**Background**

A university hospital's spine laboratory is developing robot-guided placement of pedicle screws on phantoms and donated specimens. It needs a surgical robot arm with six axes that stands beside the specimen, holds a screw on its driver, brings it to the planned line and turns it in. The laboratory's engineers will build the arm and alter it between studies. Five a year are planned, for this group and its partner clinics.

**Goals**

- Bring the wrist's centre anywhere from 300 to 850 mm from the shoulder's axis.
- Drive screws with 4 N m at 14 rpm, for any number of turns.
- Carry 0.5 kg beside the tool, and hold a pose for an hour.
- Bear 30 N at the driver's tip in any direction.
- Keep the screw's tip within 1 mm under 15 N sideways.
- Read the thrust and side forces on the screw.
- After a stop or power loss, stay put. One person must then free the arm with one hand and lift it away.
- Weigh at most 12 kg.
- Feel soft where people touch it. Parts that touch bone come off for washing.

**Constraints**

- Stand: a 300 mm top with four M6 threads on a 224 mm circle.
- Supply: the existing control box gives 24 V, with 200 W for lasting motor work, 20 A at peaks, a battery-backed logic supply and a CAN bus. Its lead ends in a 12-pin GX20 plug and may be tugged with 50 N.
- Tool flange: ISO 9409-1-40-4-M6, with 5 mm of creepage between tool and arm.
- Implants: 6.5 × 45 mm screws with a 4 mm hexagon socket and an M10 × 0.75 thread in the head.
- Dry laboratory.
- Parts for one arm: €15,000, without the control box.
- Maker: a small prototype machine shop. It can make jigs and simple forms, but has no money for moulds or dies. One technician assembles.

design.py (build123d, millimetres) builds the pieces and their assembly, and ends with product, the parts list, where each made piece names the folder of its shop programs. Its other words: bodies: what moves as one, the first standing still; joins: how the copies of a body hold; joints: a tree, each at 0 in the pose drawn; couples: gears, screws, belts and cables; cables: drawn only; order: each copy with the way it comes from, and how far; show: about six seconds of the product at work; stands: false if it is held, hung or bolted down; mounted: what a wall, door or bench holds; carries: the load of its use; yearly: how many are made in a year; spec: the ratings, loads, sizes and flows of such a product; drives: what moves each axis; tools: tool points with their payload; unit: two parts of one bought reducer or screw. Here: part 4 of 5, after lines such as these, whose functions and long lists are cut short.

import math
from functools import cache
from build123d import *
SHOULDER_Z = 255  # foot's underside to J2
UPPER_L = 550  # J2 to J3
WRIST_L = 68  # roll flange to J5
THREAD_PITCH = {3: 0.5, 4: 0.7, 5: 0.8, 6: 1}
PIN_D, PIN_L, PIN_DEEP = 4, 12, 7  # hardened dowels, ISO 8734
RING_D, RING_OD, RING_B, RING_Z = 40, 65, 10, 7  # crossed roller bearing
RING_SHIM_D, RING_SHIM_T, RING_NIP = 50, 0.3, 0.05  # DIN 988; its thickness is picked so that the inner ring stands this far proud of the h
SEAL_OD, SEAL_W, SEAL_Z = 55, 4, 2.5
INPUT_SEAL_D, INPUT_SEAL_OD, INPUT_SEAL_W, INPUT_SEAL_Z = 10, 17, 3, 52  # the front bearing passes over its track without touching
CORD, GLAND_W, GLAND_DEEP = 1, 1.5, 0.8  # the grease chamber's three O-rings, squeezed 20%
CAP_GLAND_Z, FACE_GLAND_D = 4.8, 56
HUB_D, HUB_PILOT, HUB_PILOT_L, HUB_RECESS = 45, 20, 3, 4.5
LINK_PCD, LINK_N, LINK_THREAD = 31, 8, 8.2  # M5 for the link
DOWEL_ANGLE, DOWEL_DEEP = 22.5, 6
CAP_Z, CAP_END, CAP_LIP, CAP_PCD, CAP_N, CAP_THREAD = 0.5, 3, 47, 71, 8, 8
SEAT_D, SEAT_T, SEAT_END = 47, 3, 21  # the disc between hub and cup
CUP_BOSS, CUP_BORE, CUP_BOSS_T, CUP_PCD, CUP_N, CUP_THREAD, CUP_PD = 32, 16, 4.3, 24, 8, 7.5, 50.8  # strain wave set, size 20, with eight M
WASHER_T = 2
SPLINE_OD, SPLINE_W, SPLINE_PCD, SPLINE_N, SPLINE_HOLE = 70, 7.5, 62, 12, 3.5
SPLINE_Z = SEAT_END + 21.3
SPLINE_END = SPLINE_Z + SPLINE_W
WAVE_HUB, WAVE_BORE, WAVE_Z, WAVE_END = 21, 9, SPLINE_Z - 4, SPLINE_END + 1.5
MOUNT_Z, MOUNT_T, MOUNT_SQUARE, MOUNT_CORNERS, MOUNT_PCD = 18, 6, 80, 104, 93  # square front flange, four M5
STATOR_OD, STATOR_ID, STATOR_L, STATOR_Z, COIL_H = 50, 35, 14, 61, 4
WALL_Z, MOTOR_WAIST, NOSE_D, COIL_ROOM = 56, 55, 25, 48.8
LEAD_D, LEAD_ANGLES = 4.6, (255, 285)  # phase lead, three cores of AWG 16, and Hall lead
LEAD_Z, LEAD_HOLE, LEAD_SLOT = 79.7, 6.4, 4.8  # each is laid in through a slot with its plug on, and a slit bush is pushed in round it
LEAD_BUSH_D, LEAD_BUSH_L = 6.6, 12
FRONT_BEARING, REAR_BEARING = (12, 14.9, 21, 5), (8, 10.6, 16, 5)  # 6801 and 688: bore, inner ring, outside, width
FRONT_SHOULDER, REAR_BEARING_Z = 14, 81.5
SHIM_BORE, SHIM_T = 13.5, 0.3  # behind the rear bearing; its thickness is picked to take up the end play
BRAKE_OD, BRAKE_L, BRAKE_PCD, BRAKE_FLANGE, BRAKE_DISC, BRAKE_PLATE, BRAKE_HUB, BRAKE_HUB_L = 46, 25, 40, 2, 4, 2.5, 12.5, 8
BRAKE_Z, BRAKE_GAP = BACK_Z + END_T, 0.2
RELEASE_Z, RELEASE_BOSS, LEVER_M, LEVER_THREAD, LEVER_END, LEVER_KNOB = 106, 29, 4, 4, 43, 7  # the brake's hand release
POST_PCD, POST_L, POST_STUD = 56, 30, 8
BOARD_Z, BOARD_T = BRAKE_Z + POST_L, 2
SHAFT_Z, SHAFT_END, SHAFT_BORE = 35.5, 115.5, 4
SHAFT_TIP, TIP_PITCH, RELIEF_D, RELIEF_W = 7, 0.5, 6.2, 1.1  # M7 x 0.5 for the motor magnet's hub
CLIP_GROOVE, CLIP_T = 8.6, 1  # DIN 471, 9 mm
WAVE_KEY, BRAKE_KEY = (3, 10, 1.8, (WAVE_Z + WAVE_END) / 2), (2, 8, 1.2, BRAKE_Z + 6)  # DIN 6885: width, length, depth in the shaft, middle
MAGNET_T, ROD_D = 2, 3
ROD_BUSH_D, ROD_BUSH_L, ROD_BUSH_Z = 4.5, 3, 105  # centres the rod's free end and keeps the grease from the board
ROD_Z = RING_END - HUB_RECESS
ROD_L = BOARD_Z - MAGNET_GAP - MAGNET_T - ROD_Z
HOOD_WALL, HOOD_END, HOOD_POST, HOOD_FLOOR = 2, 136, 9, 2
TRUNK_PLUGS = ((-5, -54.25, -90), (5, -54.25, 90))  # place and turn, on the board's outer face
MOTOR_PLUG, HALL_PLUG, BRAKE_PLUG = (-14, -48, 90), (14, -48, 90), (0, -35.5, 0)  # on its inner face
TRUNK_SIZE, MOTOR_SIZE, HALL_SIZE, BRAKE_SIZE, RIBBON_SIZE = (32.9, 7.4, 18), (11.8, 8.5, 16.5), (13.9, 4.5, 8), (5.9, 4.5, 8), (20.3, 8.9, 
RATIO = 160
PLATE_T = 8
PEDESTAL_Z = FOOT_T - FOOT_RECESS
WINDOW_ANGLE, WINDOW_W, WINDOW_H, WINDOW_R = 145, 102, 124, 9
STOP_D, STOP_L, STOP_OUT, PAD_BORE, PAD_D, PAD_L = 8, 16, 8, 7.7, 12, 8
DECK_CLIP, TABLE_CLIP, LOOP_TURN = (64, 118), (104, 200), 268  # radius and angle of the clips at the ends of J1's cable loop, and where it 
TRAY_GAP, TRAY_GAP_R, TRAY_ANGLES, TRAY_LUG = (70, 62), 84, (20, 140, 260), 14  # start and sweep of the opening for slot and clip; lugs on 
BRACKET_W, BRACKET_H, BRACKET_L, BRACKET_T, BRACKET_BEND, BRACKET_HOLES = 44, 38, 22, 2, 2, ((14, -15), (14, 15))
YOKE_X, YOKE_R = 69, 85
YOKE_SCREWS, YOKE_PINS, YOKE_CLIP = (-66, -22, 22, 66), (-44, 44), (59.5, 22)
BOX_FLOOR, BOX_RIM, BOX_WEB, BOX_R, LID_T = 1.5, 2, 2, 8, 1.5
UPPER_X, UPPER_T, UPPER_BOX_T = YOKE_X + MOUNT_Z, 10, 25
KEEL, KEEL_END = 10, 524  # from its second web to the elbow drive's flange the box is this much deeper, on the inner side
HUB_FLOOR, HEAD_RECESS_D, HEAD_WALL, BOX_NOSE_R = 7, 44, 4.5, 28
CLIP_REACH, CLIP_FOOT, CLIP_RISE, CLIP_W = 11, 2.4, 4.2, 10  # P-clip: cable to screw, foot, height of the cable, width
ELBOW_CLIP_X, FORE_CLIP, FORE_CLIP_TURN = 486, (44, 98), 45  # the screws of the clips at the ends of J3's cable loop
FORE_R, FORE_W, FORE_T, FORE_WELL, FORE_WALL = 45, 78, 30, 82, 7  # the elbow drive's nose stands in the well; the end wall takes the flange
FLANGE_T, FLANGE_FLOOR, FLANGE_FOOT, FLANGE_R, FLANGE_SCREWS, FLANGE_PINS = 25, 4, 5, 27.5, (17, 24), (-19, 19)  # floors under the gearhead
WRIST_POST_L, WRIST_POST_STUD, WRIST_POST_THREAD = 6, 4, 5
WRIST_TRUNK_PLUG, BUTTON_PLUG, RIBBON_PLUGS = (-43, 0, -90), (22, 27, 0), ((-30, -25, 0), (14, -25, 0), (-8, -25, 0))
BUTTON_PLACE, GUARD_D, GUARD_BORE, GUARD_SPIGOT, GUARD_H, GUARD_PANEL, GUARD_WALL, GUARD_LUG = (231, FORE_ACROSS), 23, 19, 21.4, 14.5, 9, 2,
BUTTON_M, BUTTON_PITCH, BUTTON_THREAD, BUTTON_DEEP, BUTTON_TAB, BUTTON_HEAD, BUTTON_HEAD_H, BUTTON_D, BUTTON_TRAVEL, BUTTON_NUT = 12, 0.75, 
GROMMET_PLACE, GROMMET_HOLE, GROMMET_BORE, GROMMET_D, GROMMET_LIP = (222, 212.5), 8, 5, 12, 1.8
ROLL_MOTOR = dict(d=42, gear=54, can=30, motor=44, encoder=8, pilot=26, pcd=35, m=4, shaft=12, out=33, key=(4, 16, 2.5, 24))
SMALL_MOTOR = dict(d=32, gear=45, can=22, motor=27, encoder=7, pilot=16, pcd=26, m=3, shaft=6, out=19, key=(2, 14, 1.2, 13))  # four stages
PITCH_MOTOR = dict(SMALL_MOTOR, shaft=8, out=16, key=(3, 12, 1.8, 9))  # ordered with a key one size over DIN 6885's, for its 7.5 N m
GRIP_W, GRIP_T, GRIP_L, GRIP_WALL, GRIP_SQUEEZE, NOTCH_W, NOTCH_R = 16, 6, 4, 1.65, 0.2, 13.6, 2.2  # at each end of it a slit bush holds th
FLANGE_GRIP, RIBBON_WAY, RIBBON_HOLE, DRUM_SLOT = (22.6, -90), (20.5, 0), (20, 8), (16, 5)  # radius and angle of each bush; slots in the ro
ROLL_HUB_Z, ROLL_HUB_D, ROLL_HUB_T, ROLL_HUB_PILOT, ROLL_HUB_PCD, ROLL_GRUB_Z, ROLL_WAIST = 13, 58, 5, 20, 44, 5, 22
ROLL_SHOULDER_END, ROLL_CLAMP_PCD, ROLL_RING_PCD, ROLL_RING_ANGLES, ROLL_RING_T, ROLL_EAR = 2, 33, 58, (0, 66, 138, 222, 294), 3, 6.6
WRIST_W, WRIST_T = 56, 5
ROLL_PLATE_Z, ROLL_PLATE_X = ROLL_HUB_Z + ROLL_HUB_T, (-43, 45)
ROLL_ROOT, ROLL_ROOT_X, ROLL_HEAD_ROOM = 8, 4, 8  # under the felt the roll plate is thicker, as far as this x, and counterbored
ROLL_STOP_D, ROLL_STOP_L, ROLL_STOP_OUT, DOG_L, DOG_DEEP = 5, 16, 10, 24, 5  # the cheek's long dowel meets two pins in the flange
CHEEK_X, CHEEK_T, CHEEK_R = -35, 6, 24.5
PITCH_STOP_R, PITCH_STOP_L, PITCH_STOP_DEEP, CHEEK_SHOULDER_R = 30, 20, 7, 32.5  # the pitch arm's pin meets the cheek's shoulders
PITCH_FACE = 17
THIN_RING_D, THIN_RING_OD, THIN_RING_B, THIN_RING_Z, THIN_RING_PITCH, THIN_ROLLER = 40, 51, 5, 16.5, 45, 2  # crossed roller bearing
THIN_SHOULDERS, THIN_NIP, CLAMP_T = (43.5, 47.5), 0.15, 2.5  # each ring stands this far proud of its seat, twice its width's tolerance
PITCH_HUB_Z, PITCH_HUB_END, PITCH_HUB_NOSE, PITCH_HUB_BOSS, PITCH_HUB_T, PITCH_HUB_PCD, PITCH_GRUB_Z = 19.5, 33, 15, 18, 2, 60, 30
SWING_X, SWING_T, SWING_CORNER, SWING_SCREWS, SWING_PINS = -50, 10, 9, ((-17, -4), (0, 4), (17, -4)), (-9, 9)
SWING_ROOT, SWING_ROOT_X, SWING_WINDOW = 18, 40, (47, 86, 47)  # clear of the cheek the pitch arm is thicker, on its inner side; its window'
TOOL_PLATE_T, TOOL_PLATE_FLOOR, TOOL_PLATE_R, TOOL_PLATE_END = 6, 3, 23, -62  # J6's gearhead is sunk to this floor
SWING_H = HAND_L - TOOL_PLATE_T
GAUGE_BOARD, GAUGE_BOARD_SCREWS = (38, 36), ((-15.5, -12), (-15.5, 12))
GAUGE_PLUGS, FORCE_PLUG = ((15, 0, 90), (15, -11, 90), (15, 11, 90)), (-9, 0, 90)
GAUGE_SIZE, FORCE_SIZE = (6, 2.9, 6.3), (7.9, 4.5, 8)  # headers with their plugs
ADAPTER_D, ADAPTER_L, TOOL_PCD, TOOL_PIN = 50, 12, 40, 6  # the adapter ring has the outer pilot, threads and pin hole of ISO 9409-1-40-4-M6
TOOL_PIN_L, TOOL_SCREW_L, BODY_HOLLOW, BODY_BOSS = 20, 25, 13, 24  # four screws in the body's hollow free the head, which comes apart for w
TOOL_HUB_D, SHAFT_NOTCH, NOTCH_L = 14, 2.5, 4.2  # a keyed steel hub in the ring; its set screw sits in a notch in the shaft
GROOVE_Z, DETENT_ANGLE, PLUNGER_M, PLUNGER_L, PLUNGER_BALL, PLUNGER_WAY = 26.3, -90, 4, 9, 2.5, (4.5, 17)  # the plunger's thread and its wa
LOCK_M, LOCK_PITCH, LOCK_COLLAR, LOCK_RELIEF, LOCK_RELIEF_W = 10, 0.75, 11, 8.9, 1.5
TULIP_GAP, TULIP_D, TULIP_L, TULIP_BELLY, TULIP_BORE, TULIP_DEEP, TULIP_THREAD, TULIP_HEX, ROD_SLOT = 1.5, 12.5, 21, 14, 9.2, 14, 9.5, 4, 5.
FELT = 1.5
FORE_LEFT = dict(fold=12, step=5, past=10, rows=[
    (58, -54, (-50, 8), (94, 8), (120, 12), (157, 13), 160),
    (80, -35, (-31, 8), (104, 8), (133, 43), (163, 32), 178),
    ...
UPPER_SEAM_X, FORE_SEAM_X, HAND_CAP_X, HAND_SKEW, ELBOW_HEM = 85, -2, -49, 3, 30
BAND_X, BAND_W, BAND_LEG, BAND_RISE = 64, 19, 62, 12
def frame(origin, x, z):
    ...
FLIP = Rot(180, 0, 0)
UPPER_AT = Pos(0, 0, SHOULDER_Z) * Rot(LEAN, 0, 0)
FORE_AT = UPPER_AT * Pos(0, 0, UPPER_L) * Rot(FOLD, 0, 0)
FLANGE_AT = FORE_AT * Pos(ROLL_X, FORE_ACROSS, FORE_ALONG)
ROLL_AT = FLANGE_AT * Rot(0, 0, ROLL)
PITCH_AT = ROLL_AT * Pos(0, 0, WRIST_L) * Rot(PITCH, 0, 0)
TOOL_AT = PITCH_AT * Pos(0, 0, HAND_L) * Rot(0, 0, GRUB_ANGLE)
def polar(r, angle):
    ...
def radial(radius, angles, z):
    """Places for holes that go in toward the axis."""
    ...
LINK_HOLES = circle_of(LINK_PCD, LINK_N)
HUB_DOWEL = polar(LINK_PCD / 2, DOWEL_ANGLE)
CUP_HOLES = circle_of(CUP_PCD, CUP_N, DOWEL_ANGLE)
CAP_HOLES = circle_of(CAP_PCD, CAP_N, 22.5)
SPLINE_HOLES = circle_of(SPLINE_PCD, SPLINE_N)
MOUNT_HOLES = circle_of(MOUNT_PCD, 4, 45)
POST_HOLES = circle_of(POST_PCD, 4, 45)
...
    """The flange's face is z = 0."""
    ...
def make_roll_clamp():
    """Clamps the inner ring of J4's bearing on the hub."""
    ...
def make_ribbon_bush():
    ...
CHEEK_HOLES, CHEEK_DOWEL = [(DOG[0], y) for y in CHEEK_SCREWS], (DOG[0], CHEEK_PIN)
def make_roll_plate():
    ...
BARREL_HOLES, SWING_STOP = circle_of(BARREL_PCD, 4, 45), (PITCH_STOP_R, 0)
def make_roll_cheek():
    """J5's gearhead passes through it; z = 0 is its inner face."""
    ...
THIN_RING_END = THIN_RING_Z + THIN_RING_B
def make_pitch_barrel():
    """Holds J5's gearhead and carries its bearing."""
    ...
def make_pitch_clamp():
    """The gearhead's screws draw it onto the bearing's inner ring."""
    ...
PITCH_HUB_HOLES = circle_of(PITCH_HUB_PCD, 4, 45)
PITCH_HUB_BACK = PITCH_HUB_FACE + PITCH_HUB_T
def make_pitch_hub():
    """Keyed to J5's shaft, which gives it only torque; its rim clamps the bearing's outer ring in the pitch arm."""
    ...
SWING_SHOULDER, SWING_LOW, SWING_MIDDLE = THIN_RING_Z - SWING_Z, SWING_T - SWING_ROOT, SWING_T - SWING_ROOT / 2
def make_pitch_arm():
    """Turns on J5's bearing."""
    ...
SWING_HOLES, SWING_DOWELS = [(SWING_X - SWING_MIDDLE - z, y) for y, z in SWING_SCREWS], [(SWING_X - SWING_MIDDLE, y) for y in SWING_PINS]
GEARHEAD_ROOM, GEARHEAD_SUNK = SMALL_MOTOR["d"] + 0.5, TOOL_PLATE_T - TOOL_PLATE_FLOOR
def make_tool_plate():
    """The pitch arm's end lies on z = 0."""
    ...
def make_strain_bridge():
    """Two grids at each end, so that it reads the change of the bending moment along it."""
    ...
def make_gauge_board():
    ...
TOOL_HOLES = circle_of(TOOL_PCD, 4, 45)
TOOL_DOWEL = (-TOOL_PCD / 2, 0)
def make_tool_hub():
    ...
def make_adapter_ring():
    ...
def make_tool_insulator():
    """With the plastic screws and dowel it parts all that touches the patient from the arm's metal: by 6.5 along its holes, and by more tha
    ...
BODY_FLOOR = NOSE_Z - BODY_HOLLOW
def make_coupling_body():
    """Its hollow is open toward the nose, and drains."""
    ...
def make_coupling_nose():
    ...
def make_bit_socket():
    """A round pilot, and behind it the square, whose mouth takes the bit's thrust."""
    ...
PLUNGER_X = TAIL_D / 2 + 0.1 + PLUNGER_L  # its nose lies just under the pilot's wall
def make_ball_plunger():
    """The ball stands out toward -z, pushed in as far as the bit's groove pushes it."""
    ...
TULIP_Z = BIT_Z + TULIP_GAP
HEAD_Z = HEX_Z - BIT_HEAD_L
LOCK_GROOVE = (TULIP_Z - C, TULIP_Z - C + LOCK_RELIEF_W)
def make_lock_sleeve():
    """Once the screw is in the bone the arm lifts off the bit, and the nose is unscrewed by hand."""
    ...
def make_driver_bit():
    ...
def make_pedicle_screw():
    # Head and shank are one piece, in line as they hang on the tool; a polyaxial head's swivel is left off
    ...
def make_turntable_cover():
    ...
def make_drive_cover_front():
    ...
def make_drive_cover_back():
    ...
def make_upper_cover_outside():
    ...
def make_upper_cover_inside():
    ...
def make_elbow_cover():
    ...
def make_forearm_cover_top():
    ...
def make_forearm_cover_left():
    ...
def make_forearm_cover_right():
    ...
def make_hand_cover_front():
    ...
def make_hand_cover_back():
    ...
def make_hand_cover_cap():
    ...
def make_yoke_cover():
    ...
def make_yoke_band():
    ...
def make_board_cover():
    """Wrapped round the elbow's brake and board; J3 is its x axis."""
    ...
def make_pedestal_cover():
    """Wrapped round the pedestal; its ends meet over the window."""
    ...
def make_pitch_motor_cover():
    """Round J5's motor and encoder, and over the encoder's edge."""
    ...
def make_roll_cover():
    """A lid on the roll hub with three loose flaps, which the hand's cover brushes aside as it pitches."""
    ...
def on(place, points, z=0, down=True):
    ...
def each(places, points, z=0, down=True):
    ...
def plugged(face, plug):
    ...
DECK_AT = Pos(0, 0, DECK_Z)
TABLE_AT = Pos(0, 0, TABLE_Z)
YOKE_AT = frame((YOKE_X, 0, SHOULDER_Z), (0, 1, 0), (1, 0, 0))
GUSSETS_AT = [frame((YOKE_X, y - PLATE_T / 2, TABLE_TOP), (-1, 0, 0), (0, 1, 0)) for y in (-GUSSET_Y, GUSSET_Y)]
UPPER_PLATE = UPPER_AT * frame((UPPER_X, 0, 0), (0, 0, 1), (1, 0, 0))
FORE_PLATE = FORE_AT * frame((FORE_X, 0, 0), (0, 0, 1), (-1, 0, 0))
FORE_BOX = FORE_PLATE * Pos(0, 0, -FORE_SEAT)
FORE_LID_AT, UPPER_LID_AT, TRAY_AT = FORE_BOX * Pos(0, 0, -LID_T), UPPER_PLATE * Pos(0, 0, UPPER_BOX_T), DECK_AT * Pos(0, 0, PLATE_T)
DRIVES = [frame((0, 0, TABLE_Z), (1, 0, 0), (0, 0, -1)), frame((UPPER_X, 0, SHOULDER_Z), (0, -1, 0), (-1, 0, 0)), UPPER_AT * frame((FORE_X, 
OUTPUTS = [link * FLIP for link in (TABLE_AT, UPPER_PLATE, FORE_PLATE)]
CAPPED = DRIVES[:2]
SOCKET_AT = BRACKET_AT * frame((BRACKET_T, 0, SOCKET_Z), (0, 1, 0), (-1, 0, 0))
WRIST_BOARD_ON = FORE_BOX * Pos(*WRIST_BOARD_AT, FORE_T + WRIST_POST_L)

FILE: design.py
CLIP_SCREWS_AT = [  # from the base out; x points from the cable to the screw
    DECK_AT * Pos(*DECK_CLIP_SCREW, PLATE_T) * Rot(0, 0, DECK_CLIP[1]), TABLE_AT * Pos(TABLE_CLIP_SCREW) * Rot(0, 0, TABLE_CLIP[1] + 180) * FLIP, YOKE_AT * Pos(YOKE_CLIP) * FLIP,
    *(UPPER_PLATE * Pos(x, y, -KEEL) * FLIP * Rot(0, 0, 90) for x, y in UPPER_CLIPS),
    UPPER_PLATE * frame(ELBOW_CLIP, Vector(0, 0, 1).cross(ELBOW_CLIP_OUT), ELBOW_CLIP_OUT), FORE_LID_AT * Pos(FORE_CLIP) * Rot(0, 0, FORE_CLIP_TURN + 90) * FLIP]
CLIPS_AT = [screw * Pos(-CLIP_REACH, 0) for screw in CLIP_SCREWS_AT]
FLANGE_PLATE = FLANGE_AT * Pos(0, 0, -FLANGE_T)
ROLL_SHAFT_AT = ROLL_AT * Pos(0, 0, -FLANGE_T)
RIBBON_BUSHES_AT = [place * Rot(0, 0, angle) * Pos(radius, 0) for place, (radius, angle) in ((FLANGE_PLATE, FLANGE_GRIP), (ROLL_AT * Pos(0, 0, ROLL_PLATE_Z - GRIP_L), RIBBON_WAY))]
ROLL_PLATE_AT, ROLL_CLAMP_AT = ROLL_AT * Pos(0, 0, ROLL_PLATE_Z), ROLL_AT * Pos(0, 0, ROLL_RING_Z) * FLIP
ROLL_BEARING_AT = Pos(0, 0, ROLL_RING_Z - THIN_RING_Z)
GUARD_AT, GROMMET_AT = FORE_LID_AT * Pos(BUTTON_PLACE) * FLIP, FORE_BOX * Pos(*GROMMET_PLACE, FORE_T)
BUTTON_AT = GUARD_AT * Pos(0, 0, GUARD_PANEL)
CHEEK_AT = ROLL_AT * frame((CHEEK_X, 0, WRIST_L), (0, 0, 1), (-1, 0, 0))
SWING_AT = PITCH_AT * frame((SWING_X, 0, 0), (0, 0, 1), (-1, 0, 0))
TOOL_PLATE_AT = PITCH_AT * Pos(0, 0, SWING_H)
LEG_X, LEG_Y = (SWING_WINDOW[0] + SWING_WINDOW[1]) / 2, SWING_WINDOW[2] / 2
GAUGES_AT = [TOOL_PLATE_AT * Pos((SWING_X - SWING_LOW - GEARHEAD_ROOM / 2) / 2, 0) * FLIP, SWING_AT * frame((LEG_X, LEG_Y, SWING_MIDDLE), (1, 0, 0), (0, -1, 0)),
             *(SWING_AT * Pos(LEG_X, side * (LEG_Y + WRIST_W / 2) / 2, SWING_LOW) * FLIP for side in (-1, 1))]
GAUGE_BOARD_AT = SWING_AT * Pos(SWING_ROOT_X + GAUGE_BOARD[0] / 2, 0, SWING_LOW) * FLIP
GAUGE_BOARD_TOP = GAUGE_BOARD_AT * Pos(0, 0, BOARD_T)
GAUGE_PLUGS_AT, FORCE_PLUG_AT = [plugged(GAUGE_BOARD_TOP, plug) for plug in GAUGE_PLUGS], plugged(GAUGE_BOARD_TOP, FORCE_PLUG)
PITCH_HUB_AT = PITCH_AT * frame((CHEEK_X, 0, 0), (0, 0, 1), (-1, 0, 0))
PITCH_MOTOR_AT, PITCH_SHAFT_AT = (place * Pos(0, 0, PITCH_FACE) for place in (CHEEK_AT, PITCH_HUB_AT))
TOOL_MOTOR_AT, TOOL_SHAFT_AT = TOOL_PLATE_AT * Pos(0, 0, GEARHEAD_SUNK), TOOL_AT * Pos(0, 0, TOOL_FACE)
ROLL_KEY_TOP, PITCH_KEY_TOP = (motor["shaft"] / 2 - motor["key"][2] + motor["key"][0] for motor in (ROLL_MOTOR, PITCH_MOTOR))
ROLL_GRUB_AT = ROLL_AT * radial(ROLL_KEY_TOP + 4, [90], ROLL_GRUB_Z)[0]
PITCH_GRUB_AT = PITCH_HUB_AT * radial(PITCH_KEY_TOP + 4, [90], PITCH_GRUB_Z)[0]
GRUB_AT = TOOL_AT * radial(SHAFT_NOTCH + 10, [0], GRUB_Z)[0]
PLUNGER_AT = TOOL_AT * radial(PLUNGER_X, [DETENT_ANGLE], GROOVE_Z)[0]
BAG_AT = frame((0, 0, SHOULDER_Z), (1, 0, 0), (0, -1, 0))
UPPER_FELT = UPPER_AT * frame((UPPER_SEAM_X, 0, 0), (0, 0, 1), (-1, 0, 0))
ELBOW_AT = UPPER_AT * Pos(0, 0, UPPER_L)
FORE_FELT = FORE_AT * frame((FORE_SEAM_X, 0, 0), (0, 0, 1), (-1, 0, 0))
HOOD_AT = FORE_AT * Pos(0, 0, FORE_LEFT["rows"][0][0])
HAND_FELT = PITCH_AT * Rot(0, HAND_SKEW, 0) * frame((0, 0, 0), (0, 0, 1), (0, 1, 0))
HAND_CAP_AT = PITCH_AT * Rot(0, HAND_SKEW, 0) * frame((HAND_CAP_X, 0, 0), (0, 0, 1), (-1, 0, 0))
LEAD_BUSHES_AT = [drive * Rot(0, 0, a) * Pos(STATOR_OD / 2 + 0.5, 0, LEAD_Z) * Rot(0, 90, 0) for drive in DRIVES for a in LEAD_ANGLES]
BOARDS_OUT = each(DRIVES, [(0, 0)], BOARD_Z + BOARD_T)
WRIST_BOARD_TOP = WRIST_BOARD_ON * Pos(0, 0, BOARD_T)
TRUNK_PLUGS_AT = [*(plugged(face, plug) for face in BOARDS_OUT for plug in TRUNK_PLUGS), plugged(WRIST_BOARD_TOP, WRIST_TRUNK_PLUG)]
MOTOR_PLUGS_AT, HALL_PLUGS_AT, BRAKE_PLUGS_AT = ([plugged(drive * Pos(0, 0, BOARD_Z), plug) * FLIP for drive in DRIVES] for plug in (MOTOR_PLUG, HALL_PLUG, BRAKE_PLUG))
RIBBON_PLUGS_AT, BUTTON_PLUG_AT = [plugged(WRIST_BOARD_TOP, plug) for plug in RIBBON_PLUGS], plugged(WRIST_BOARD_TOP, BUTTON_PLUG)
STOPS_AT = [*on(DECK_AT, DECK_STOPS), *on(TABLE_AT, [TABLE_STOP], -STOP_OUT), *on(YOKE_AT, YOKE_STOPS), *on(UPPER_PLATE, [UPPER_STOP], -STOP_OUT)]
PADS_AT = [*on(TABLE_AT, [TABLE_STOP], -STOP_OUT), *on(UPPER_PLATE, [UPPER_STOP], -STOP_OUT)]
PINS_AT = [*on(TABLE_AT, TABLE_PINS, PLATE_T + PIN_DEEP - PIN_L), *on(FLANGE_PLATE, [(FLANGE_SEAT, y) for y in FLANGE_PINS], -PIN_DEEP),
           *on(ROLL_PLATE_AT, [CHEEK_DOWEL], ROLL_ROOT + PIN_DEEP - PIN_L), *on(TOOL_PLATE_AT, SWING_DOWELS, -PIN_DEEP)]
SPLINE_RINGS_AT = [drive * Pos(0, 0, z) for drive in DRIVES for z in (SPLINE_Z - GLAND_DEEP / 2, SPLINE_END + GLAND_DEEP / 2)]
LID_SCREWS_AT = [*on(UPPER_LID_AT, UPPER_LID_SCREWS, LID_T), *on(FORE_LID_AT, FORE_LID_SCREWS, down=False)]
LINK_SCREWS_AT = [*on(TABLE_AT, LINK_HOLES, PLATE_T), *on(UPPER_PLATE, LINK_HOLES, HUB_FLOOR), *on(FORE_PLATE, LINK_HOLES, PLATE_T)]


def copies(piece, places):
    return [place * piece for place in places]


if __name__ == "__main__":
    dowel = make_pin(PIN_D, PIN_L)
    assembly = Compound(children=[
        Location() * make_foot(),  # Foot-1
        Pos(0, 0, PEDESTAL_Z) * Rot(0, 0, WINDOW_ANGLE) * make_pedestal(),  # Pedestal-1
        *copies(make_screw(4, 12, "sunk"), on(Location(), RIM_HOLES, down=False)),  # Foot screw
        BRACKET_AT * make_socket_bracket(),  # Socket bracket-1
        *copies(make_screw(3, 5, "button"), on(BRACKET_AT, BRACKET_HOLES, BRACKET_T)),  # Bracket screw
        SOCKET_AT * make_socket(),  # Socket-1
        SOCKET_AT * make_socket_nut(),  # Socket nut-1
        DECK_AT * make_deck(),  # Deck-1
        *copies(make_screw(4, 14, "sunk"), on(DECK_AT, RIM_HOLES, PLATE_T)),  # Deck screw
        TRAY_AT * make_cable_tray(),  # Cable tray-1
        *copies(make_screw(3, 8, "button"), [TRAY_AT * mouth for mouth in radial(TRAY_SKIRT, TRAY_ANGLES, TRAY_SCREW_Z)]),  # Tray screw
        *copies(make_output_hub(), OUTPUTS),  # Output hub
        *copies(dowel, each(OUTPUTS, [HUB_DOWEL], DOWEL_DEEP - PIN_L)),  # Hub dowel
        *copies(make_sleeve(RING_D, RING_SHIM_D, RING_SHIM_T), each(OUTPUTS, [(0, 0)], HUB_SHOULDER)),  # Ring shim
        *copies(make_roller_ring(MAIN_RING, outer=False), OUTPUTS),  # Main bearing inner ring
        *copies(make_roller_ring(MAIN_RING, outer=True), DRIVES),  # Main bearing outer ring
        *copies(make_cup_seat(), OUTPUTS),  # Cup seat
        *copies(make_flexspline(), OUTPUTS),  # Flexspline
        *copies(make_cup_washer(), each(OUTPUTS, [(0, 0)], SEAT_END + CUP_BOSS_T)),  # Cup washer
        *copies(make_screw(5, 16), each(OUTPUTS, CUP_HOLES, SEAT_END + CUP_BOSS_T + WASHER_T)),  # Cup screw
        *copies(make_encoder_rod(), each(OUTPUTS, [(0, 0)], ROD_Z)),  # Encoder rod
        *copies(make_pin(ROD_D, MAGNET_T), each(OUTPUTS, [(0, 0)], ROD_Z + ROD_L)),  # Output magnet
        *copies(make_gear_housing(), CAPPED),  # Gear housing
        DRIVES[2] * make_elbow_gear_housing(),  # Elbow gear housing-1
        *copies(make_bearing_cap(), DRIVES),  # Bearing cap
        *copies(make_seal(HUB_D, SEAL_OD, SEAL_Z, SEAL_W), DRIVES),  # Output seal
        *copies(make_o_ring(RING_OD - 2 * CORD, CORD), each(DRIVES, [(0, 0)], CAP_GLAND_Z + GLAND_W / 2)),  # Cap O-ring
        *copies(make_screw(3, 10, "sunk"), each(DRIVES, CAP_HOLES, CAP_Z, down=False)),  # Cap screw
        *copies(make_o_ring(FACE_GLAND_D - CORD, CORD), SPLINE_RINGS_AT),  # Spline O-ring
        *copies(make_circular_spline(), DRIVES),  # Circular spline
        *copies(make_motor_housing(), DRIVES),  # Motor housing
        *copies(make_seal(INPUT_SEAL_D, INPUT_SEAL_OD, 0, INPUT_SEAL_W), each(DRIVES, [(0, 0)], INPUT_SEAL_Z + INPUT_SEAL_W, down=False)),  # Input seal
        *copies(make_sleeve(LEAD_D, LEAD_BUSH_D, LEAD_BUSH_L), LEAD_BUSHES_AT),  # Lead bush
        *copies(make_screw(3, 20), each(DRIVES, SPLINE_HOLES, WALL_Z)),  # Spline screw
        *copies(make_stator(), DRIVES),  # Stator
        *copies(make_windings(), DRIVES),  # Windings
        *copies(make_hall_board(), DRIVES),  # Hall sensors
        *copies(make_rotor(), DRIVES),  # Rotor
        *copies(make_motor_shaft(), DRIVES),  # Motor shaft
        *copies(make_sleeve(ROD_D + 0.04, ROD_BUSH_D, ROD_BUSH_L), each(DRIVES, [(0, 0)], ROD_BUSH_Z)),  # Rod bush
        *copies(make_ball_ring(FRONT_BEARING, outer=False), each(DRIVES, [(0, 0)], WALL_Z)),  # Front bearing inner ring
        *copies(make_ball_ring(FRONT_BEARING, outer=True), each(DRIVES, [(0, 0)], WALL_Z)),  # Front bearing outer ring
        *copies(make_ball_ring(REAR_BEARING, outer=False), each(DRIVES, [(0, 0)], REAR_BEARING_Z)),  # Rear bearing inner ring
        *copies(make_ball_ring(REAR_BEARING, outer=True), each(DRIVES, [(0, 0)], REAR_BEARING_Z)),  # Rear bearing outer ring
        *copies(make_wave_generator(), DRIVES),  # Wave generator
        *copies(make_key(WAVE_KEY), [drive * KEY_SEATS[0][1].location for drive in DRIVES]),  # Wave key

        *copies(make_circlip(), each(DRIVES, [(0, 0)], WAVE_Z - CLIP_T)),  # Circlip
        *copies(make_sleeve(SHIM_BORE, REAR_BEARING[2] - 0.1, SHIM_T), each(DRIVES, [(0, 0)], REAR_BEARING_END)),  # Bearing shim
        *copies(make_end_plate(), DRIVES),  # End plate
        *copies(make_standoff(POST_L, POST_STUD), each(DRIVES, POST_HOLES, BRAKE_Z)),  # Board post
        *copies(make_key(BRAKE_KEY), [drive * KEY_SEATS[1][1].location for drive in DRIVES]),  # Brake key
        *copies(make_brake_body(), DRIVES),  # Brake
        *copies(make_brake_disc(), DRIVES),  # Brake disc
        *copies(make_brake_lever(), [drive * LEVER_AT for drive in DRIVES]),  # Brake lever
        *copies(make_screw(3, 30), each(DRIVES, BRAKE_HOLES, BRAKE_Z + BRAKE_L)),  # Brake screw
        *copies(make_motor_magnet(), DRIVES),  # Motor magnet
        *copies(make_joint_board(), each(DRIVES, [(0, 0)], BOARD_Z)),  # Joint board
        *copies(make_plug(*TRUNK_SIZE), TRUNK_PLUGS_AT),  # Trunk plug
        *copies(make_plug(*MOTOR_SIZE), MOTOR_PLUGS_AT),  # Motor plug
        *copies(make_plug(*HALL_SIZE), HALL_PLUGS_AT),  # Hall plug
        *copies(make_plug(*BRAKE_SIZE), [*BRAKE_PLUGS_AT, BUTTON_PLUG_AT]),  # Brake plug
        *copies(make_drive_cap(), CAPPED),  # Drive cap
        *copies(make_screw(3, 8), [*each(BOARDS_OUT[:2], POST_HOLES, HOOD_FLOOR), *on(BOARDS_OUT[2], POST_HOLES)]),  # Board screw
        *copies(make_screw(5, 14), each(CAPPED, MOUNT_HOLES, MOUNT_Z + MOUNT_T)),  # Mount screw
        *copies(make_screw(5, 14, "button"), LINK_SCREWS_AT),  # Link screw
        *copies(make_pin(STOP_D, STOP_L), STOPS_AT),  # Stop pin
        *copies(make_sleeve(PAD_BORE, PAD_D, PAD_L), PADS_AT),  # Stop pad
        TABLE_AT * make_turntable(),  # Turntable-1
        YOKE_AT * make_yoke(),  # Yoke-1
        *copies(make_gusset(), GUSSETS_AT),  # Gusset
        *copies(dowel, PINS_AT),  # Plate dowel
        *copies(make_screw(4, 16, "sunk"), [*on(TABLE_AT, TABLE_SCREWS, down=False), *on(YOKE_AT, YOKE_GUSSET_HOLES, PLATE_T)]),  # Yoke screw
        UPPER_PLATE * make_upper_arm(),  # Upper arm-1
        UPPER_LID_AT * make_upper_arm_lid(),  # Upper arm lid-1
        *copies(make_screw(3, 8, "button"), LID_SCREWS_AT),  # Lid screw
        *copies(make_screw(5, 16), on(UPPER_PLATE, ELBOW_HOLES, UPPER_T)),  # Elbow screw
        *copies(make_cable_clip(), CLIPS_AT),  # Cable clip
        *copies(make_screw(4, 10, "button"), each(CLIPS_AT, [(CLIP_REACH, 0)], CLIP_FOOT)),  # Clip screw
        FORE_BOX * make_forearm(),  # Forearm-1
        FORE_LID_AT * make_forearm_lid(),  # Forearm lid-1
        GUARD_AT * make_button_guard(),  # Button guard-1
        FORE_LID_AT * Pos(*GUARD_SCREW, -GUARD_WALL) * FLIP * make_screw(3, 10, "button"),  # Guard screw-1
        BUTTON_AT * make_release_switch(),  # Release switch-1
        BUTTON_AT * make_release_button(),  # Release button-1
        BUTTON_AT * make_release_nut(),  # Release nut-1
        GROMMET_AT * make_grommet(),  # Grommet-1
        *copies(make_standoff(WRIST_POST_L, WRIST_POST_STUD), on(FORE_BOX, FORE_POSTS, FORE_T)),  # Wrist board post
        WRIST_BOARD_ON * make_wrist_board(),  # Wrist board-1
        *copies(make_plug(*RIBBON_SIZE), RIBBON_PLUGS_AT),  # Ribbon plug
        *copies(make_screw(3, 6), on(WRIST_BOARD_TOP, WRIST_BOARD_SCREWS)),  # Wrist board screw
        FLANGE_PLATE * make_roll_flange(),  # Roll flange-1
        *copies(make_pin(ROLL_STOP_D, ROLL_STOP_L), on(FLANGE_AT, ROLL_STOPS, ROLL_STOP_OUT - ROLL_STOP_L)),  # Roll stop
        *copies(make_screw(4, 12, "sunk"), on(FLANGE_PLATE, FLANGE_HOLES, FLANGE_FOOT)),  # Flange screw
        FLANGE_PLATE * make_gearhead(ROLL_MOTOR),  # Roll gearhead-1
        FLANGE_PLATE * make_motor_can(ROLL_MOTOR),  # Roll motor-1
        FLANGE_PLATE * make_encoder(ROLL_MOTOR),  # Roll encoder-1
        *copies(make_screw(4, 10, "sunk"), on(FLANGE_PLATE, motor_holes(ROLL_MOTOR), FLANGE_FLOOR)),  # Roll motor screw
        ROLL_SHAFT_AT * make_keyed_shaft(ROLL_MOTOR),  # Roll shaft-1
        ROLL_SHAFT_AT * shaft_key_seat(ROLL_MOTOR).location * make_key(ROLL_MOTOR["key"]),  # Roll key-1
        ROLL_AT * make_roll_hub(),  # Roll hub-1
        ROLL_GRUB_AT * make_screw(3, 4, "set"),  # Roll set screw-1
        *copies(make_ribbon_bush(), RIBBON_BUSHES_AT),  # Ribbon bush
        ROLL_AT * ROLL_BEARING_AT * make_roller_ring(THIN_RING, outer=False),  # Roll bearing inner ring-1
        FLANGE_AT * ROLL_BEARING_AT * make_roller_ring(THIN_RING, outer=True),  # Roll bearing outer ring-1
        ROLL_CLAMP_AT * make_roll_clamp(),  # Roll clamp-1
        *copies(make_screw(3, 8, "sunk"), on(ROLL_CLAMP_AT, ROLL_CLAMP_HOLES, CLAMP_T)),  # Roll clamp screw
        FLANGE_AT * Pos(0, 0, THIN_NIP) * make_roll_ring(),  # Roll ring-1
        *copies(make_screw(3, 8, "button"), on(FLANGE_AT, ROLL_RING_HOLES, THIN_NIP + ROLL_RING_T)),  # Roll ring screw
        ROLL_PLATE_AT * make_roll_plate(),  # Roll plate-1
        *copies(make_screw(4, 10), on(ROLL_PLATE_AT, ROLL_HUB_HOLES, WRIST_T)),  # Roll hub screw
        CHEEK_AT * make_roll_cheek(),  # Roll cheek-1
        ROLL_PLATE_AT * Pos(*DOG, ROLL_ROOT + DOG_DEEP - DOG_L) * make_pin(ROLL_STOP_D, DOG_L),  # Roll dog-1
        *copies(make_screw(4, 14, "sunk"), on(ROLL_PLATE_AT, CHEEK_HOLES, down=False)),  # Cheek screw
        CHEEK_AT * make_pitch_barrel(),  # Pitch barrel-1
        *copies(make_screw(3, 12, "sunk"), on(CHEEK_AT, BARREL_HOLES, down=False)),  # Barrel screw
        PITCH_MOTOR_AT * make_gearhead(PITCH_MOTOR),  # Pitch gearhead-1
        PITCH_MOTOR_AT * make_motor_can(PITCH_MOTOR),  # Pitch motor-1
        PITCH_MOTOR_AT * make_encoder(PITCH_MOTOR),  # Pitch encoder-1
        PITCH_SHAFT_AT * make_keyed_shaft(PITCH_MOTOR),  # Pitch shaft-1
        PITCH_SHAFT_AT * shaft_key_seat(PITCH_MOTOR).location * make_key(PITCH_MOTOR["key"]),  # Pitch key-1
        CHEEK_AT * make_roller_ring(THIN_RING, outer=False),  # Pitch bearing inner ring-1
        PITCH_HUB_AT * make_roller_ring(THIN_RING, outer=True),  # Pitch bearing outer ring-1
        CHEEK_AT * Pos(0, 0, THIN_RING_END) * make_pitch_clamp(),  # Pitch clamp-1
        *copies(make_screw(3, 12, "sunk"), on(CHEEK_AT, motor_holes(PITCH_MOTOR), THIN_RING_END + CLAMP_T)),  # Pitch motor screw
        SWING_AT * make_pitch_arm(),  # Pitch arm-1
        SWING_AT * Pos(*SWING_STOP, PITCH_STOP_DEEP - PITCH_STOP_L) * make_pin(PIN_D, PITCH_STOP_L),  # Pitch stop-1
        PITCH_HUB_AT * make_pitch_hub(),  # Pitch hub-1
        *copies(make_screw(3, 10, "sunk"), on(PITCH_HUB_AT, PITCH_HUB_HOLES, PITCH_HUB_BACK)),  # Pitch hub screw
        PITCH_GRUB_AT * make_screw(3, 4, "set"),  # Pitch set screw-1
        TOOL_MOTOR_AT * make_gearhead(SMALL_MOTOR),  # Tool gearhead-1
        TOOL_MOTOR_AT * make_motor_can(SMALL_MOTOR),  # Tool motor-1
        TOOL_MOTOR_AT * make_encoder(SMALL_MOTOR),  # Tool encoder-1
        TOOL_SHAFT_AT * make_tool_shaft(),  # Tool shaft-1
        TOOL_SHAFT_AT * shaft_key_seat(SMALL_MOTOR).location * make_key(SMALL_MOTOR["key"], "B"),  # Tool key-1
        GRUB_AT * make_screw(4, 10, "set"),  # Set screw-1
        TOOL_PLATE_AT * make_tool_plate(),  # Tool plate-1
        *copies(make_screw(4, 14, "sunk"), on(TOOL_PLATE_AT, SWING_HOLES, TOOL_PLATE_T)),  # Tool plate screw
        *copies(make_screw(3, 8, "button"), on(TOOL_PLATE_AT, motor_holes(SMALL_MOTOR), TOOL_PLATE_T)),  # Tool motor screw
        *copies(make_strain_bridge(), GAUGES_AT),  # Strain bridge
        GAUGE_BOARD_AT * make_gauge_board(),  # Gauge board-1
        *copies(make_screw(3, 6), on(GAUGE_BOARD_TOP, GAUGE_BOARD_SCREWS)),  # Gauge board screw
        *copies(make_plug(*GAUGE_SIZE), GAUGE_PLUGS_AT),  # Gauge plug
        FORCE_PLUG_AT * make_plug(*FORCE_SIZE),  # Force plug-1
        TOOL_AT * make_adapter_ring(),  # Adapter ring-1
        TOOL_AT * make_tool_hub(),  # Tool hub-1
        TOOL_AT * make_tool_insulator(),  # Tool insulator-1
        TOOL_AT * make_coupling_body(),  # Coupling body-1
        TOOL_AT * Pos(*TOOL_DOWEL, BODY_FLOOR - TOOL_PIN_L) * make_pin(TOOL_PIN, TOOL_PIN_L),  # Tool dowel-1
        TOOL_AT * make_coupling_nose(),  # Coupling nose-1
        *copies(make_screw(6, TOOL_SCREW_L), on(TOOL_AT, TOOL_HOLES, BODY_FLOOR)),  # Tool screw
        TOOL_AT * make_bit_socket(),  # Bit socket-1
        PLUNGER_AT * make_ball_plunger(),  # Ball plunger-1
        TOOL_AT * make_driver_bit(),  # Driver bit-1
        TOOL_AT * make_lock_sleeve(),  # Lock sleeve-1
        TOOL_AT * make_pedicle_screw(),  # Pedicle screw-1
        TABLE_AT * make_turntable_cover(),  # Turntable cover-1
        BAG_AT * make_drive_cover_front(),  # Drive cover front-1
        BAG_AT * make_drive_cover_back(),  # Drive cover back-1
        YOKE_AT * Pos(0, 0, -FELT) * make_yoke_cover(),  # Yoke cover-1
        YOKE_AT * Pos(0, BAND_RISE, BAND_X - YOKE_X) * make_yoke_band(),  # Yoke edge cover-1
        UPPER_FELT * make_upper_cover_outside(),  # Upper cover outside-1
        UPPER_FELT * make_upper_cover_inside(),  # Upper cover inside-1
        ELBOW_AT * Pos(0, 0, -ELBOW_HEM) * make_elbow_cover(),  # Elbow cover-1
        ELBOW_AT * make_board_cover(),  # Board cover-1
        HOOD_AT * make_forearm_cover_top(),  # Forearm cover top-1
        FORE_FELT * make_forearm_cover_left(),  # Forearm cover left-1
        FORE_FELT * make_forearm_cover_right(),  # Forearm cover right-1
        ROLL_AT * make_roll_cover(),  # Roll cover-1
        HAND_FELT * make_hand_cover_front(),  # Hand cover front-1
        HAND_FELT * make_hand_cover_back(),  # Hand cover back-1
        HAND_CAP_AT * make_hand_cover_cap(),  # Hand cover cap-1
        Pos(0, 0, PEDESTAL_Z) * Rot(0, 0, WINDOW_ANGLE) * make_pedestal_cover(),  # Pedestal cover-1
        PITCH_MOTOR_AT * make_pitch_motor_cover(),  # Pitch motor cover-1
    ])


# ---------------------------------------------------------------- the product
def spot(place, *point):
    return (place * Pos(*point)).position


def heading(place, *way):
    return spot(place, *way) - place.position


def some(piece, first=1, count=1):
    return [f"{piece}-{k}" for k in range(first, first + count)]


def of_drive(k, *pieces):
    """The copies of these pieces in drive k (1 to 3); a pair is a piece and how many of it each drive has."""
    return [copy for piece in pieces for name, count in [piece if isinstance(piece, tuple) else (piece, 1)] for copy in some(name, (k - 1) * count + 1, count)]


def unit(bought, material, finish, grams, *threads, **more):
    return {"bought": bought, "material": material, "finish": finish, "grams": grams, **({"threads": list(threads)} if threads else {}), **more}


def thread(male, d, start, end, pitch=None):
    return {"male": male, "d": d, "pitch": pitch or THREAD_PITCH[d], "from": start, "to": end}


def standoff(length, stud, grams):
    return unit(f"hexagon standoff M3 x {length}, male and female, stud {stud}, aluminium", "aluminium", "aluminium", grams,
                thread(True, 3, (0, 0, 0), (0, 0, -stud)), thread(False, 3, (0, 0, length), (0, 0, length - min(7.5, length - 0.5))))


def pin(d, length):
    return unit(f"hardened dowel pin {d} m6 x {length}, steel, ISO 8734", "hardened steel, 60 HRC", "ground steel", round(0.0061 * d * d * length, 1))


def face_threads(motor):
    return [thread(False, motor["m"], (x, y, 0), (x, y, -7)) for x, y in motor_holes(motor)]


AL, HARD_AL, STAINLESS = "aluminium 6061-T6", "aluminium 7075-T6", "stainless steel 303"
REDUCER = f"strain wave reducer, cup set of size 20 with keyed wave generator on an Oldham coupling, {RATIO} to 1, 40 N m"
TORQUE_MOTOR = "frameless brushless motor 50 x 14, bore 26, 0.42 N m at 4.4 A, 1.2 N m peak, with Hall sensors and thermistor"  # its 48 V winding reaches the 800 rpm asked on 24 V
MAIN_BEARING = "crossed roller bearing RB4010, 40 x 65 x 10, 10.6 kN"
THIN_BEARING = "thin crossed roller bearing CRBT405A, 40 x 51 x 5, 2.5 kN"
BRAKE = "spring-applied brake 0.5 N m, 24 V, bore 8, 46 x 25, flange, with hand release lever"
WRIST_GRADE = "backlash under 10 arcmin, ball-bearing output, keyed shaft, with absolute multi-turn encoder (SSI, 3.3 V 15 mA; 10 uA at its battery pin while that is off)"
ROLL_DRIVE = f"planetary gear motor 42 mm, 24 V 30 W, 300 to 1, 5 N m at 1.3 A and 25 rpm, 10 N m peak at 2.6 A, {WRIST_GRADE}"
PITCH_DRIVE = f"planetary gear motor 32 mm, 24 V 10 W, 900 to 1, 5 N m at 0.6 A and 11 rpm, 7.5 N m peak at 0.85 A, {WRIST_GRADE}"
TOOL_DRIVE = f"planetary gear motor 32 mm, 24 V 10 W, 700 to 1, 4 N m at 0.6 A and 14 rpm, 6 N m peak at 0.85 A, 300 N across its shaft, {WRIST_GRADE}"
BUTTON = "panel push button 12 mm, momentary, flush, 2 A"
SOCKET = "GX20 panel socket with nut, keyed, 12 pins, 5 A"
# Every steel screw, the motor magnets and the plunger go in with medium threadlocker; it is not drawn and not listed as a join
SCREWS = {"ISO10642 M4x10": ("Roll motor screw",), "ISO10642 M4x12": ("Foot screw", "Flange screw"), "ISO10642 M4x14": ("Deck screw", "Cheek screw", "Tool plate screw"), "ISO10642 M4x16": ("Yoke screw",),
          "ISO10642 M3x8": ("Roll clamp screw",), "ISO10642 M3x10": ("Cap screw", "Pitch hub screw"), "ISO10642 M3x12": ("Barrel screw", "Pitch motor screw"),
          "ISO7380 M3x5": ("Bracket screw",), "ISO7380 M3x8": ("Tray screw", "Lid screw", "Roll ring screw", "Tool motor screw"), "ISO7380 M3x10": ("Guard screw",),
          "ISO7380 M4x10": ("Clip screw",), "ISO7380 M5x14": ("Link screw",), "ISO4762 M4x10": ("Roll hub screw",),
          "ISO4762 M3x6": ("Wrist board screw", "Gauge board screw"), "ISO4762 M3x8": ("Board screw",), "ISO4762 M3x20": ("Spline screw",), "ISO4762 M3x30": ("Brake screw",),
          "ISO4762 M5x14": ("Mount screw",), "ISO4762 M5x16": ("Cup screw", "Elbow screw"), "ISO4026 M3x4": ("Roll set screw", "Pitch set screw"), "ISO4026 M4x10": ("Set screw",),
          "ORING 55x1": ("Spline O-ring",), "ORING 63x1": ("Cap O-ring",),
          "BEARING 6801": ("Front bearing inner ring", "Front bearing outer ring"), "BEARING 688": ("Rear bearing inner ring", "Rear bearing outer ring")}
MADE = [(AL, "anodised aluminium", ("Foot", "Pedestal", "Deck", "Turntable", "Yoke", "Gusset", "Upper arm", "Forearm", "Adapter ring")),
        (HARD_AL, "anodised aluminium", ("Output hub", "Roll flange", "Roll plate", "Roll cheek", "Pitch arm", "Tool plate")),
        (AL, "black anodised aluminium", ("Roll hub", "Gear housing", "Elbow gear housing", "Motor housing", "Pitch barrel")), (AL, "aluminium", ("End plate",)), (HARD_AL, "aluminium", ("Bearing cap", "Cup seat", "Pitch clamp", "Roll clamp", "Roll ring")),
        ("aluminium 5052-H32", "aluminium", ("Socket bracket", "Upper arm lid", "Forearm lid")), (STAINLESS, "stainless steel", ("Motor shaft",)), ("stainless steel 304", "stainless steel", ("Cup washer", "Encoder rod")),
        (AL, "polished nickel", ("Coupling body", "Coupling nose")), ("stainless steel 420", "stainless steel", ("Driver bit", "Tool hub", "Pitch hub")), ("stainless steel 316", "stainless steel", ("Bit socket", "Lock sleeve")),
        ("acetal (POM)", "light grey plastic", ("Tool insulator",)), ("PA12", "black plastic", ("Drive cap", "Button guard")), ("PA12", "white plastic", ("Cable tray",)), ("FR4", "green", ("Joint board", "Wrist board", "Gauge board")),
        ("felt", "white felt", ("Turntable cover", "Drive cover front", "Drive cover back", "Yoke cover", "Yoke edge cover", "Upper cover outside", "Upper cover inside", "Elbow cover", "Board cover",
                                "Forearm cover top", "Forearm cover left", "Forearm cover right", "Roll cover", "Hand cover front", "Hand cover back", "Hand cover cap",
                                "Pedestal cover", "Pitch motor cover"))]
PIECES = {
    **{name: {"folder": name.lower().replace(" ", "_"), "material": material, "finish": finish} for material, finish, names in MADE for name in names},
    **{name: {"bought": bought} for bought, names in SCREWS.items() for name in names},
    **dict.fromkeys(("Hub dowel", "Plate dowel"), pin(PIN_D, PIN_L)),
    "Stop pin": pin(STOP_D, STOP_L),
    "Roll stop": pin(ROLL_STOP_D, ROLL_STOP_L),
    "Roll dog": pin(ROLL_STOP_D, DOG_L),
    "Pitch stop": pin(PIN_D, PITCH_STOP_L),
    "Tool dowel": unit(f"PEEK dowel pin {TOOL_PIN} x {TOOL_PIN_L}", "PEEK", "beige plastic", 1.3),
    "Tool screw": unit(f"PEEK socket head screw M6 x {TOOL_SCREW_L}", "PEEK", "beige plastic", 1.7, thread(True, 6, (0, 0, 0), (0, 0, -TOOL_SCREW_L))),
    "Socket": unit(SOCKET, "zinc", "nickel", 19, thread(True, 20, (0, 0, 0), (0, 0, 13), 1)),
    "Socket nut": unit(SOCKET, "zinc", "nickel", 2.4, thread(False, 20, (0, 0, BRACKET_T), (0, 0, BRACKET_T + 2), 1)),
    "Main bearing inner ring": unit(MAIN_BEARING, "bearing steel", "bright steel", 67.3),
    "Main bearing outer ring": unit(MAIN_BEARING, "bearing steel", "bright steel", 92.7),
    **dict.fromkeys(("Roll bearing inner ring", "Pitch bearing inner ring"), unit(THIN_BEARING, "bearing steel", "bright steel", 11.5)),
    **dict.fromkeys(("Roll bearing outer ring", "Pitch bearing outer ring"), unit(THIN_BEARING, "bearing steel", "bright steel", 14.5)),
    "Ring shim": unit("shim ring DIN988 40 x 50 x 0.3, steel", "steel", "bright steel", 1.7),
    "Output seal": unit("sealing ring G 45 x 55 x 4, NBR", "rubber NBR", "black rubber", 3),
    "Input seal": unit("sealing ring G 10 x 17 x 3, NBR", "rubber NBR", "black rubber", 0.9),
    "Circular spline": unit(REDUCER, "cast iron", "grey steel", 130),
    "Flexspline": unit(REDUCER, "alloy steel", "bright steel", 56),
    "Wave generator": unit(REDUCER, "bearing steel", "bright steel", 84),
    "Stator": unit(TORQUE_MOTOR, "laminated silicon steel", "steel", 69.3),
    "Windings": unit(TORQUE_MOTOR, "copper, potted", "copper", 43),
    "Hall sensors": unit(TORQUE_MOTOR, "glass-epoxy board", "green", 2),
    "Rotor": unit(TORQUE_MOTOR, "steel ring with neodymium magnets", "nickel", 48.8),
    "Brake": unit(BRAKE, "mild steel S235", "zinc steel", 183, thread(False, LEVER_M, LEVER_AT.position, spot(LEVER_AT, 0, 0, -LEVER_THREAD - 1))),
    "Brake lever": unit(BRAKE, "steel", "red paint", 2.5, thread(True, LEVER_M, (0, 0, 0), (0, 0, -LEVER_THREAD))),
    "Brake disc": unit(BRAKE, "steel hub, aluminium disc with linings", "black linings", 13),
    "Wave key": unit("parallel key DIN6885 A 3 x 3 x 10, steel C45", "steel C45", "steel", 0.7),
    "Brake key": unit("parallel key DIN6885 A 2 x 2 x 8, steel C45", "steel C45", "steel", 0.2),
    "Roll key": unit("parallel key DIN6885 A 4 x 4 x 16, steel C45", "steel C45", "steel", 1.9),
    "Pitch key": unit("parallel key DIN6885 A 3 x 3 x 12, steel C45", "steel C45", "steel", 0.8),
    "Tool key": unit("parallel key DIN6885 B 2 x 2 x 12, steel C45", "steel C45", "steel", 0.4),
    "Rod bush": unit("wrapped composite bush 3 x 4.5 x 3", "mild steel strip with sintered bronze and PTFE lining", "tin-plated steel", 0.2),
    "Bearing shim": unit("shim for 16 mm bearing housings, 13.5 x 15.9 x 0.3, steel", "steel", "bright steel", 0.13),
    "Output magnet": unit("encoder disc magnet 3 x 2, magnetised across its diameter", "neodymium", "nickel", 0.1),

    "Circlip": unit("external circlip DIN471 9 x 1, spring steel", "spring steel", "blackened steel", 0.3, flexible=True),
    "Motor magnet": unit("encoder ring magnet 32 x 24 x 2 on a steel hub with an M7 x 0.5 thread, 2 pole pairs on its face", "bonded neodymium on steel", "dark grey", 9.5,
                         thread(False, SHAFT_TIP, (0, 0, RELIEF[0]), (0, 0, SHAFT_END), TIP_PITCH)),
    "Board post": standoff(POST_L, POST_STUD, 2.1),
    "Wrist board post": standoff(WRIST_POST_L, WRIST_POST_STUD, 0.4),
    # Each plug is drawn as one piece with its header, and only the header is soldered
    "Trunk plug": unit("upright pluggable terminal block 3.5 mm, 9 poles, 10 A, keyed, header and side-entry plug", "PA6", "black plastic", 9),
    "Motor plug": unit("JST VH connector, 3 poles, 10 A, header and latching plug", "PA6", "white plastic", 1.5),
    "Hall plug": unit("JST PH connector, 6 poles, header and keyed plug", "PA6", "white plastic", 0.5),
    "Brake plug": unit("JST PH connector, 2 poles, 2 A, header and keyed plug", "PA6", "white plastic", 0.3),
    "Ribbon plug": unit("IDC box header 2 x 5, 2.54 mm, 3 A, with keyed ribbon plug", "PBT-GF30", "black plastic", 2.7),
    "Gauge plug": unit("JST SH connector, 4 poles, header and keyed plug", "PA6", "white plastic", 0.15),
    "Force plug": unit("JST PH connector, 3 poles, header and keyed plug", "PA6", "white plastic", 0.35),
    "Strain bridge": unit("foil strain gauge, full bridge for a double-bending beam, 1000 ohm, 24 x 4, encapsulated, with lead", "polyimide", "orange plastic", 0.05),
    "Release switch": unit(BUTTON, "stainless steel 304", "stainless steel", 5, thread(True, BUTTON_M, (0, 0, 0), (0, 0, -BUTTON_THREAD), BUTTON_PITCH)),
    "Release button": unit(BUTTON, "stainless steel 304", "stainless steel", 0.8),
    "Release nut": unit(BUTTON, "nickel brass", "nickel", 1.1, thread(False, BUTTON_M, (0, 0, -GUARD_WALL), (0, 0, -GUARD_WALL - BUTTON_NUT), BUTTON_PITCH)),
    "Grommet": unit("rubber grommet for an 8 mm hole, 8 x 5, 1.5 mm panel", "rubber", "black rubber", 0.5, flexible=True),
    "Stop pad": unit("urethane sleeve 7.7 x 12 x 8, 90 Shore A", "TPU", "yellow rubber", 0.6),
    "Lead bush": unit("slit silicone cable bush 4.6 x 6.6 x 12", "silicone", "black rubber", 0.25),
    "Ribbon bush": unit("slit silicone bush for flat cable, 16 x 6 x 4", "silicone", "black rubber", 0.25),
    "Cable clip": unit("nylon P-clip 6 mm, 10 wide, M4, black", "PA6", "black plastic", 0.65, flexible=True),
    "Roll gearhead": unit(ROLL_DRIVE, "steel", "black paint", 300, *face_threads(ROLL_MOTOR)),
    "Roll motor": unit(ROLL_DRIVE, "steel", "bright steel", 130),
    "Roll encoder": unit(ROLL_DRIVE, "PA6", "black plastic", 10),
    "Roll shaft": unit(ROLL_DRIVE, "steel", "bright steel", 50),
    "Pitch gearhead": unit(PITCH_DRIVE, "steel", "black paint", 195, *face_threads(PITCH_MOTOR)),
    "Pitch motor": unit(PITCH_DRIVE, "steel", "bright steel", 60),
    "Pitch encoder": unit(PITCH_DRIVE, "PA6", "black plastic", 5),
    "Pitch shaft": unit(PITCH_DRIVE, "steel", "bright steel", 11),
    "Tool gearhead": unit(TOOL_DRIVE, "steel", "black paint", 195, *face_threads(SMALL_MOTOR)),
    "Tool motor": unit(TOOL_DRIVE, "steel", "bright steel", 60),
    "Tool encoder": unit(TOOL_DRIVE, "PA6", "black plastic", 5),
    "Tool shaft": unit(TOOL_DRIVE, "steel", "bright steel", 8),
    # The ball is drawn as one piece with its sleeve and has no slide of its own; the bit's tail pushes it back 0.7 of its 0.8 stroke
    "Ball plunger": unit("ball plunger M4 x 9, slot, stainless steel, 4 to 9 N", "stainless steel", "stainless steel", 0.7, thread(True, PLUNGER_M, (0, 0, 0), (0, 0, -PLUNGER_L))),
    "Pedicle screw": unit("cannulated pedicle screw 6.5 x 45, titanium", "titanium", "grey titanium", 9, thread(False, LOCK_M, (0, 0, TULIP_Z), (0, 0, TULIP_Z + TULIP_THREAD), LOCK_PITCH)),
}
PIECES["Lock sleeve"]["threads"] = [thread(True, LOCK_M, (0, 0, LOCK_GROOVE[1]), (0, 0, HEAD_Z), LOCK_PITCH)]

AXES = ("base", "shoulder", "elbow")
GEAR_HOUSINGS = [*some("Gear housing", 1, 2), "Elbow gear housing-1"]


def housed(k):
    """What stands still in drive k."""
    brake = of_drive(k, "Brake", "Brake lever", ("Brake screw", 3))
    cap = of_drive(k, "Drive cap", ("Mount screw", 4)) if k < 3 else []
    return [GEAR_HOUSINGS[k - 1], *brake, *cap, *of_drive(
        k, "Main bearing outer ring", "Bearing cap", "Output seal", "Cap O-ring", ("Cap screw", CAP_N), "Circular spline", ("Spline O-ring", 2), "Motor housing", "Input seal",
        ("Lead bush", 2), ("Spline screw", SPLINE_N), "Stator", "Windings", "Hall sensors",
        "Front bearing outer ring", "Rear bearing outer ring", "Bearing shim", "End plate", ("Board post", 4), "Joint board", ("Trunk plug", 2), "Motor plug", "Hall plug", "Brake plug", ("Board screw", 4))]


def output(k):
    return of_drive(k, "Output hub", "Hub dowel", "Ring shim", "Main bearing inner ring", "Cup seat", "Flexspline", "Cup washer", ("Cup screw", CUP_N), "Encoder rod", "Output magnet", ("Link screw", LINK_N))


def rotor(k):
    brake = of_drive(k, "Brake key", "Brake disc")
    return brake + of_drive(k, "Motor shaft", "Rod bush", "Rotor", "Front bearing inner ring", "Rear bearing inner ring", "Wave generator", "Wave key", "Circlip", "Motor magnet")


def drive_joins(k):
    glued = (("Stator", "Motor housing"), ("Rotor", "Motor shaft"), ("Encoder rod", "Cup seat"), ("Output magnet", "Encoder rod"))
    pressed = (("Rod bush", "Motor shaft"), ("Hub dowel", "Output hub"), ("Output seal", "Bearing cap"), ("Front bearing inner ring", "Motor shaft"), ("Rear bearing inner ring", "Motor shaft"),
               ("Input seal", "Motor housing"))
    return [*([*of_drive(k, *pair), "glue"] for pair in glued), *([*of_drive(k, *pair), "press"] for pair in pressed), [*of_drive(k, "Circlip", "Motor shaft"), "snap"], [*of_drive(k, "Cap O-ring", "Bearing cap"), "snap"],
            *([bush, f"Motor housing-{k}", "press"] for bush in of_drive(k, ("Lead bush", 2))),
            *([plug, f"Joint board-{k}", "solder"] for plug in of_drive(k, ("Trunk plug", 2), "Motor plug", "Hall plug", "Brake plug"))]


def put(what, place=None, way=(0, 0, 1), travel=30):
    what = [what] if isinstance(what, str) else what
    return {"put": what, "from": heading(place, *way), "travel": travel} if place else {"put": what}


def put_by(what, place, *path):
    return {"put": [what], "path": [heading(place, *move) for move in path]}


def group(name, *steps):
    return {"group": name, "steps": list(steps)}


WORLD, UP, DOWN = Pos(0, 0, 0), (0, 0, 1), (0, 0, -1)


def gear_motor(axis):
    return [f"{axis} {part}-1" for part in ("gearhead", "motor", "encoder", "shaft")]


def clips(*numbers):
    return [f"{piece}-{k}" for k in numbers for piece in ("Cable clip", "Clip screw")]


def clip_steps(*numbers):
    return [put(copy, CLIPS_AT[k - 1], UP, 15) for k in numbers for copy in clips(k)]


def board_steps(k):
    at, of = DRIVES[k - 1], lambda *pieces: of_drive(k, *pieces)
    return [group(f"board {k}", put(of("Joint board")), put(of(("Trunk plug", 2)), at), put(of("Motor plug", "Hall plug", "Brake plug"), at, DOWN)), put(f"@board {k}", at, UP, 40),
            *([put(of("Drive cap"), at, UP, 60)] if k < 3 else []), put(of(("Board screw", 4)), at), put(of("Brake lever"), at * LEVER_AT, UP, 15)]


def drive_steps(k):
    """A drive is built on the bench from its output to its back. Both ball bearings are pressed onto the loose shaft by their inner rings; the input seal goes in after it."""
    at, of = DRIVES[k - 1], lambda *pieces: of_drive(k, *pieces)
    rings = of(("Spline O-ring", 2))
    brake = [put(of("Brake key"), at, (0, 1, 0), 8), put(of("Brake", "Brake disc"), at, UP, 40), put(of(("Brake screw", 3)), at, UP, 40)]
    return group(
        f"drive {k}", put(of("Output hub")), put(of("Hub dowel"), at, DOWN), put(of("Ring shim"), at), put(of("Main bearing inner ring", "Main bearing outer ring"), at), put(of("Cup seat"), at), put(of("Flexspline"), at), put(of("Cup washer"), at, UP, 40),
        put(of(("Cup screw", CUP_N)), at, UP, 50), put(of("Encoder rod"), at, UP, 50), put(GEAR_HOUSINGS[k - 1], at, UP, 120),
        group(f"cap {k}", put(of("Bearing cap")), put(of("Output seal"), at), put(of("Cap O-ring"), at)), put(f"@cap {k}", at, DOWN), put(of(("Cap screw", CAP_N)), at, DOWN),
        put(rings[0], at, UP, 80), put(of("Circular spline"), at, UP, 80),
        group(f"motor {k}", put(of("Motor housing")), put(rings[1], at, DOWN), put(of("Stator", "Windings", "Hall sensors"), at, UP, 40),
              *(put(bush, at, (*polar(1, a), 0), 15) for bush, a in zip(of(("Lead bush", 2)), LEAD_ANGLES)),
              group(f"rotor {k}", put(of("Motor shaft")), put(of("Rotor"), at, DOWN, 50), put(of("Rod bush"), at), put(of("Rear bearing inner ring", "Rear bearing outer ring"), at, UP, 40),
                    put(of("Front bearing inner ring", "Front bearing outer ring"), at, DOWN)),
              put(f"@rotor {k}", at, UP, 60), put(of("Input seal"), at, DOWN),
              put_by(f"Wave key-{k}", at, (0, 2.5, 0), (0, 0, -30)), put(of("Wave generator"), at, DOWN), put(of("Circlip"), at, DOWN, 10)),
        put(f"@motor {k}", at, UP, 90), put(of(("Spline screw", SPLINE_N)), at, UP, 60),
        put(of("Bearing shim"), at, UP, 40), put(of("End plate"), at, UP, 50), put(of(("Board post", 4)), at), *brake,
        put(of("Motor magnet"), at), put(of("Output magnet"), at), *(board_steps(k) if k < 3 else []))


UPPER_LID_COPIES, FORE_LID_COPIES = some("Lid screw", 1, len(UPPER_LID_SCREWS)), some("Lid screw", 1 + len(UPPER_LID_SCREWS), len(FORE_LID_SCREWS))
ROLL_BEARING, PITCH_BEARING = ([f"{axis} bearing {ring} ring-1" for ring in ("inner", "outer")] for axis in ("Roll", "Pitch"))
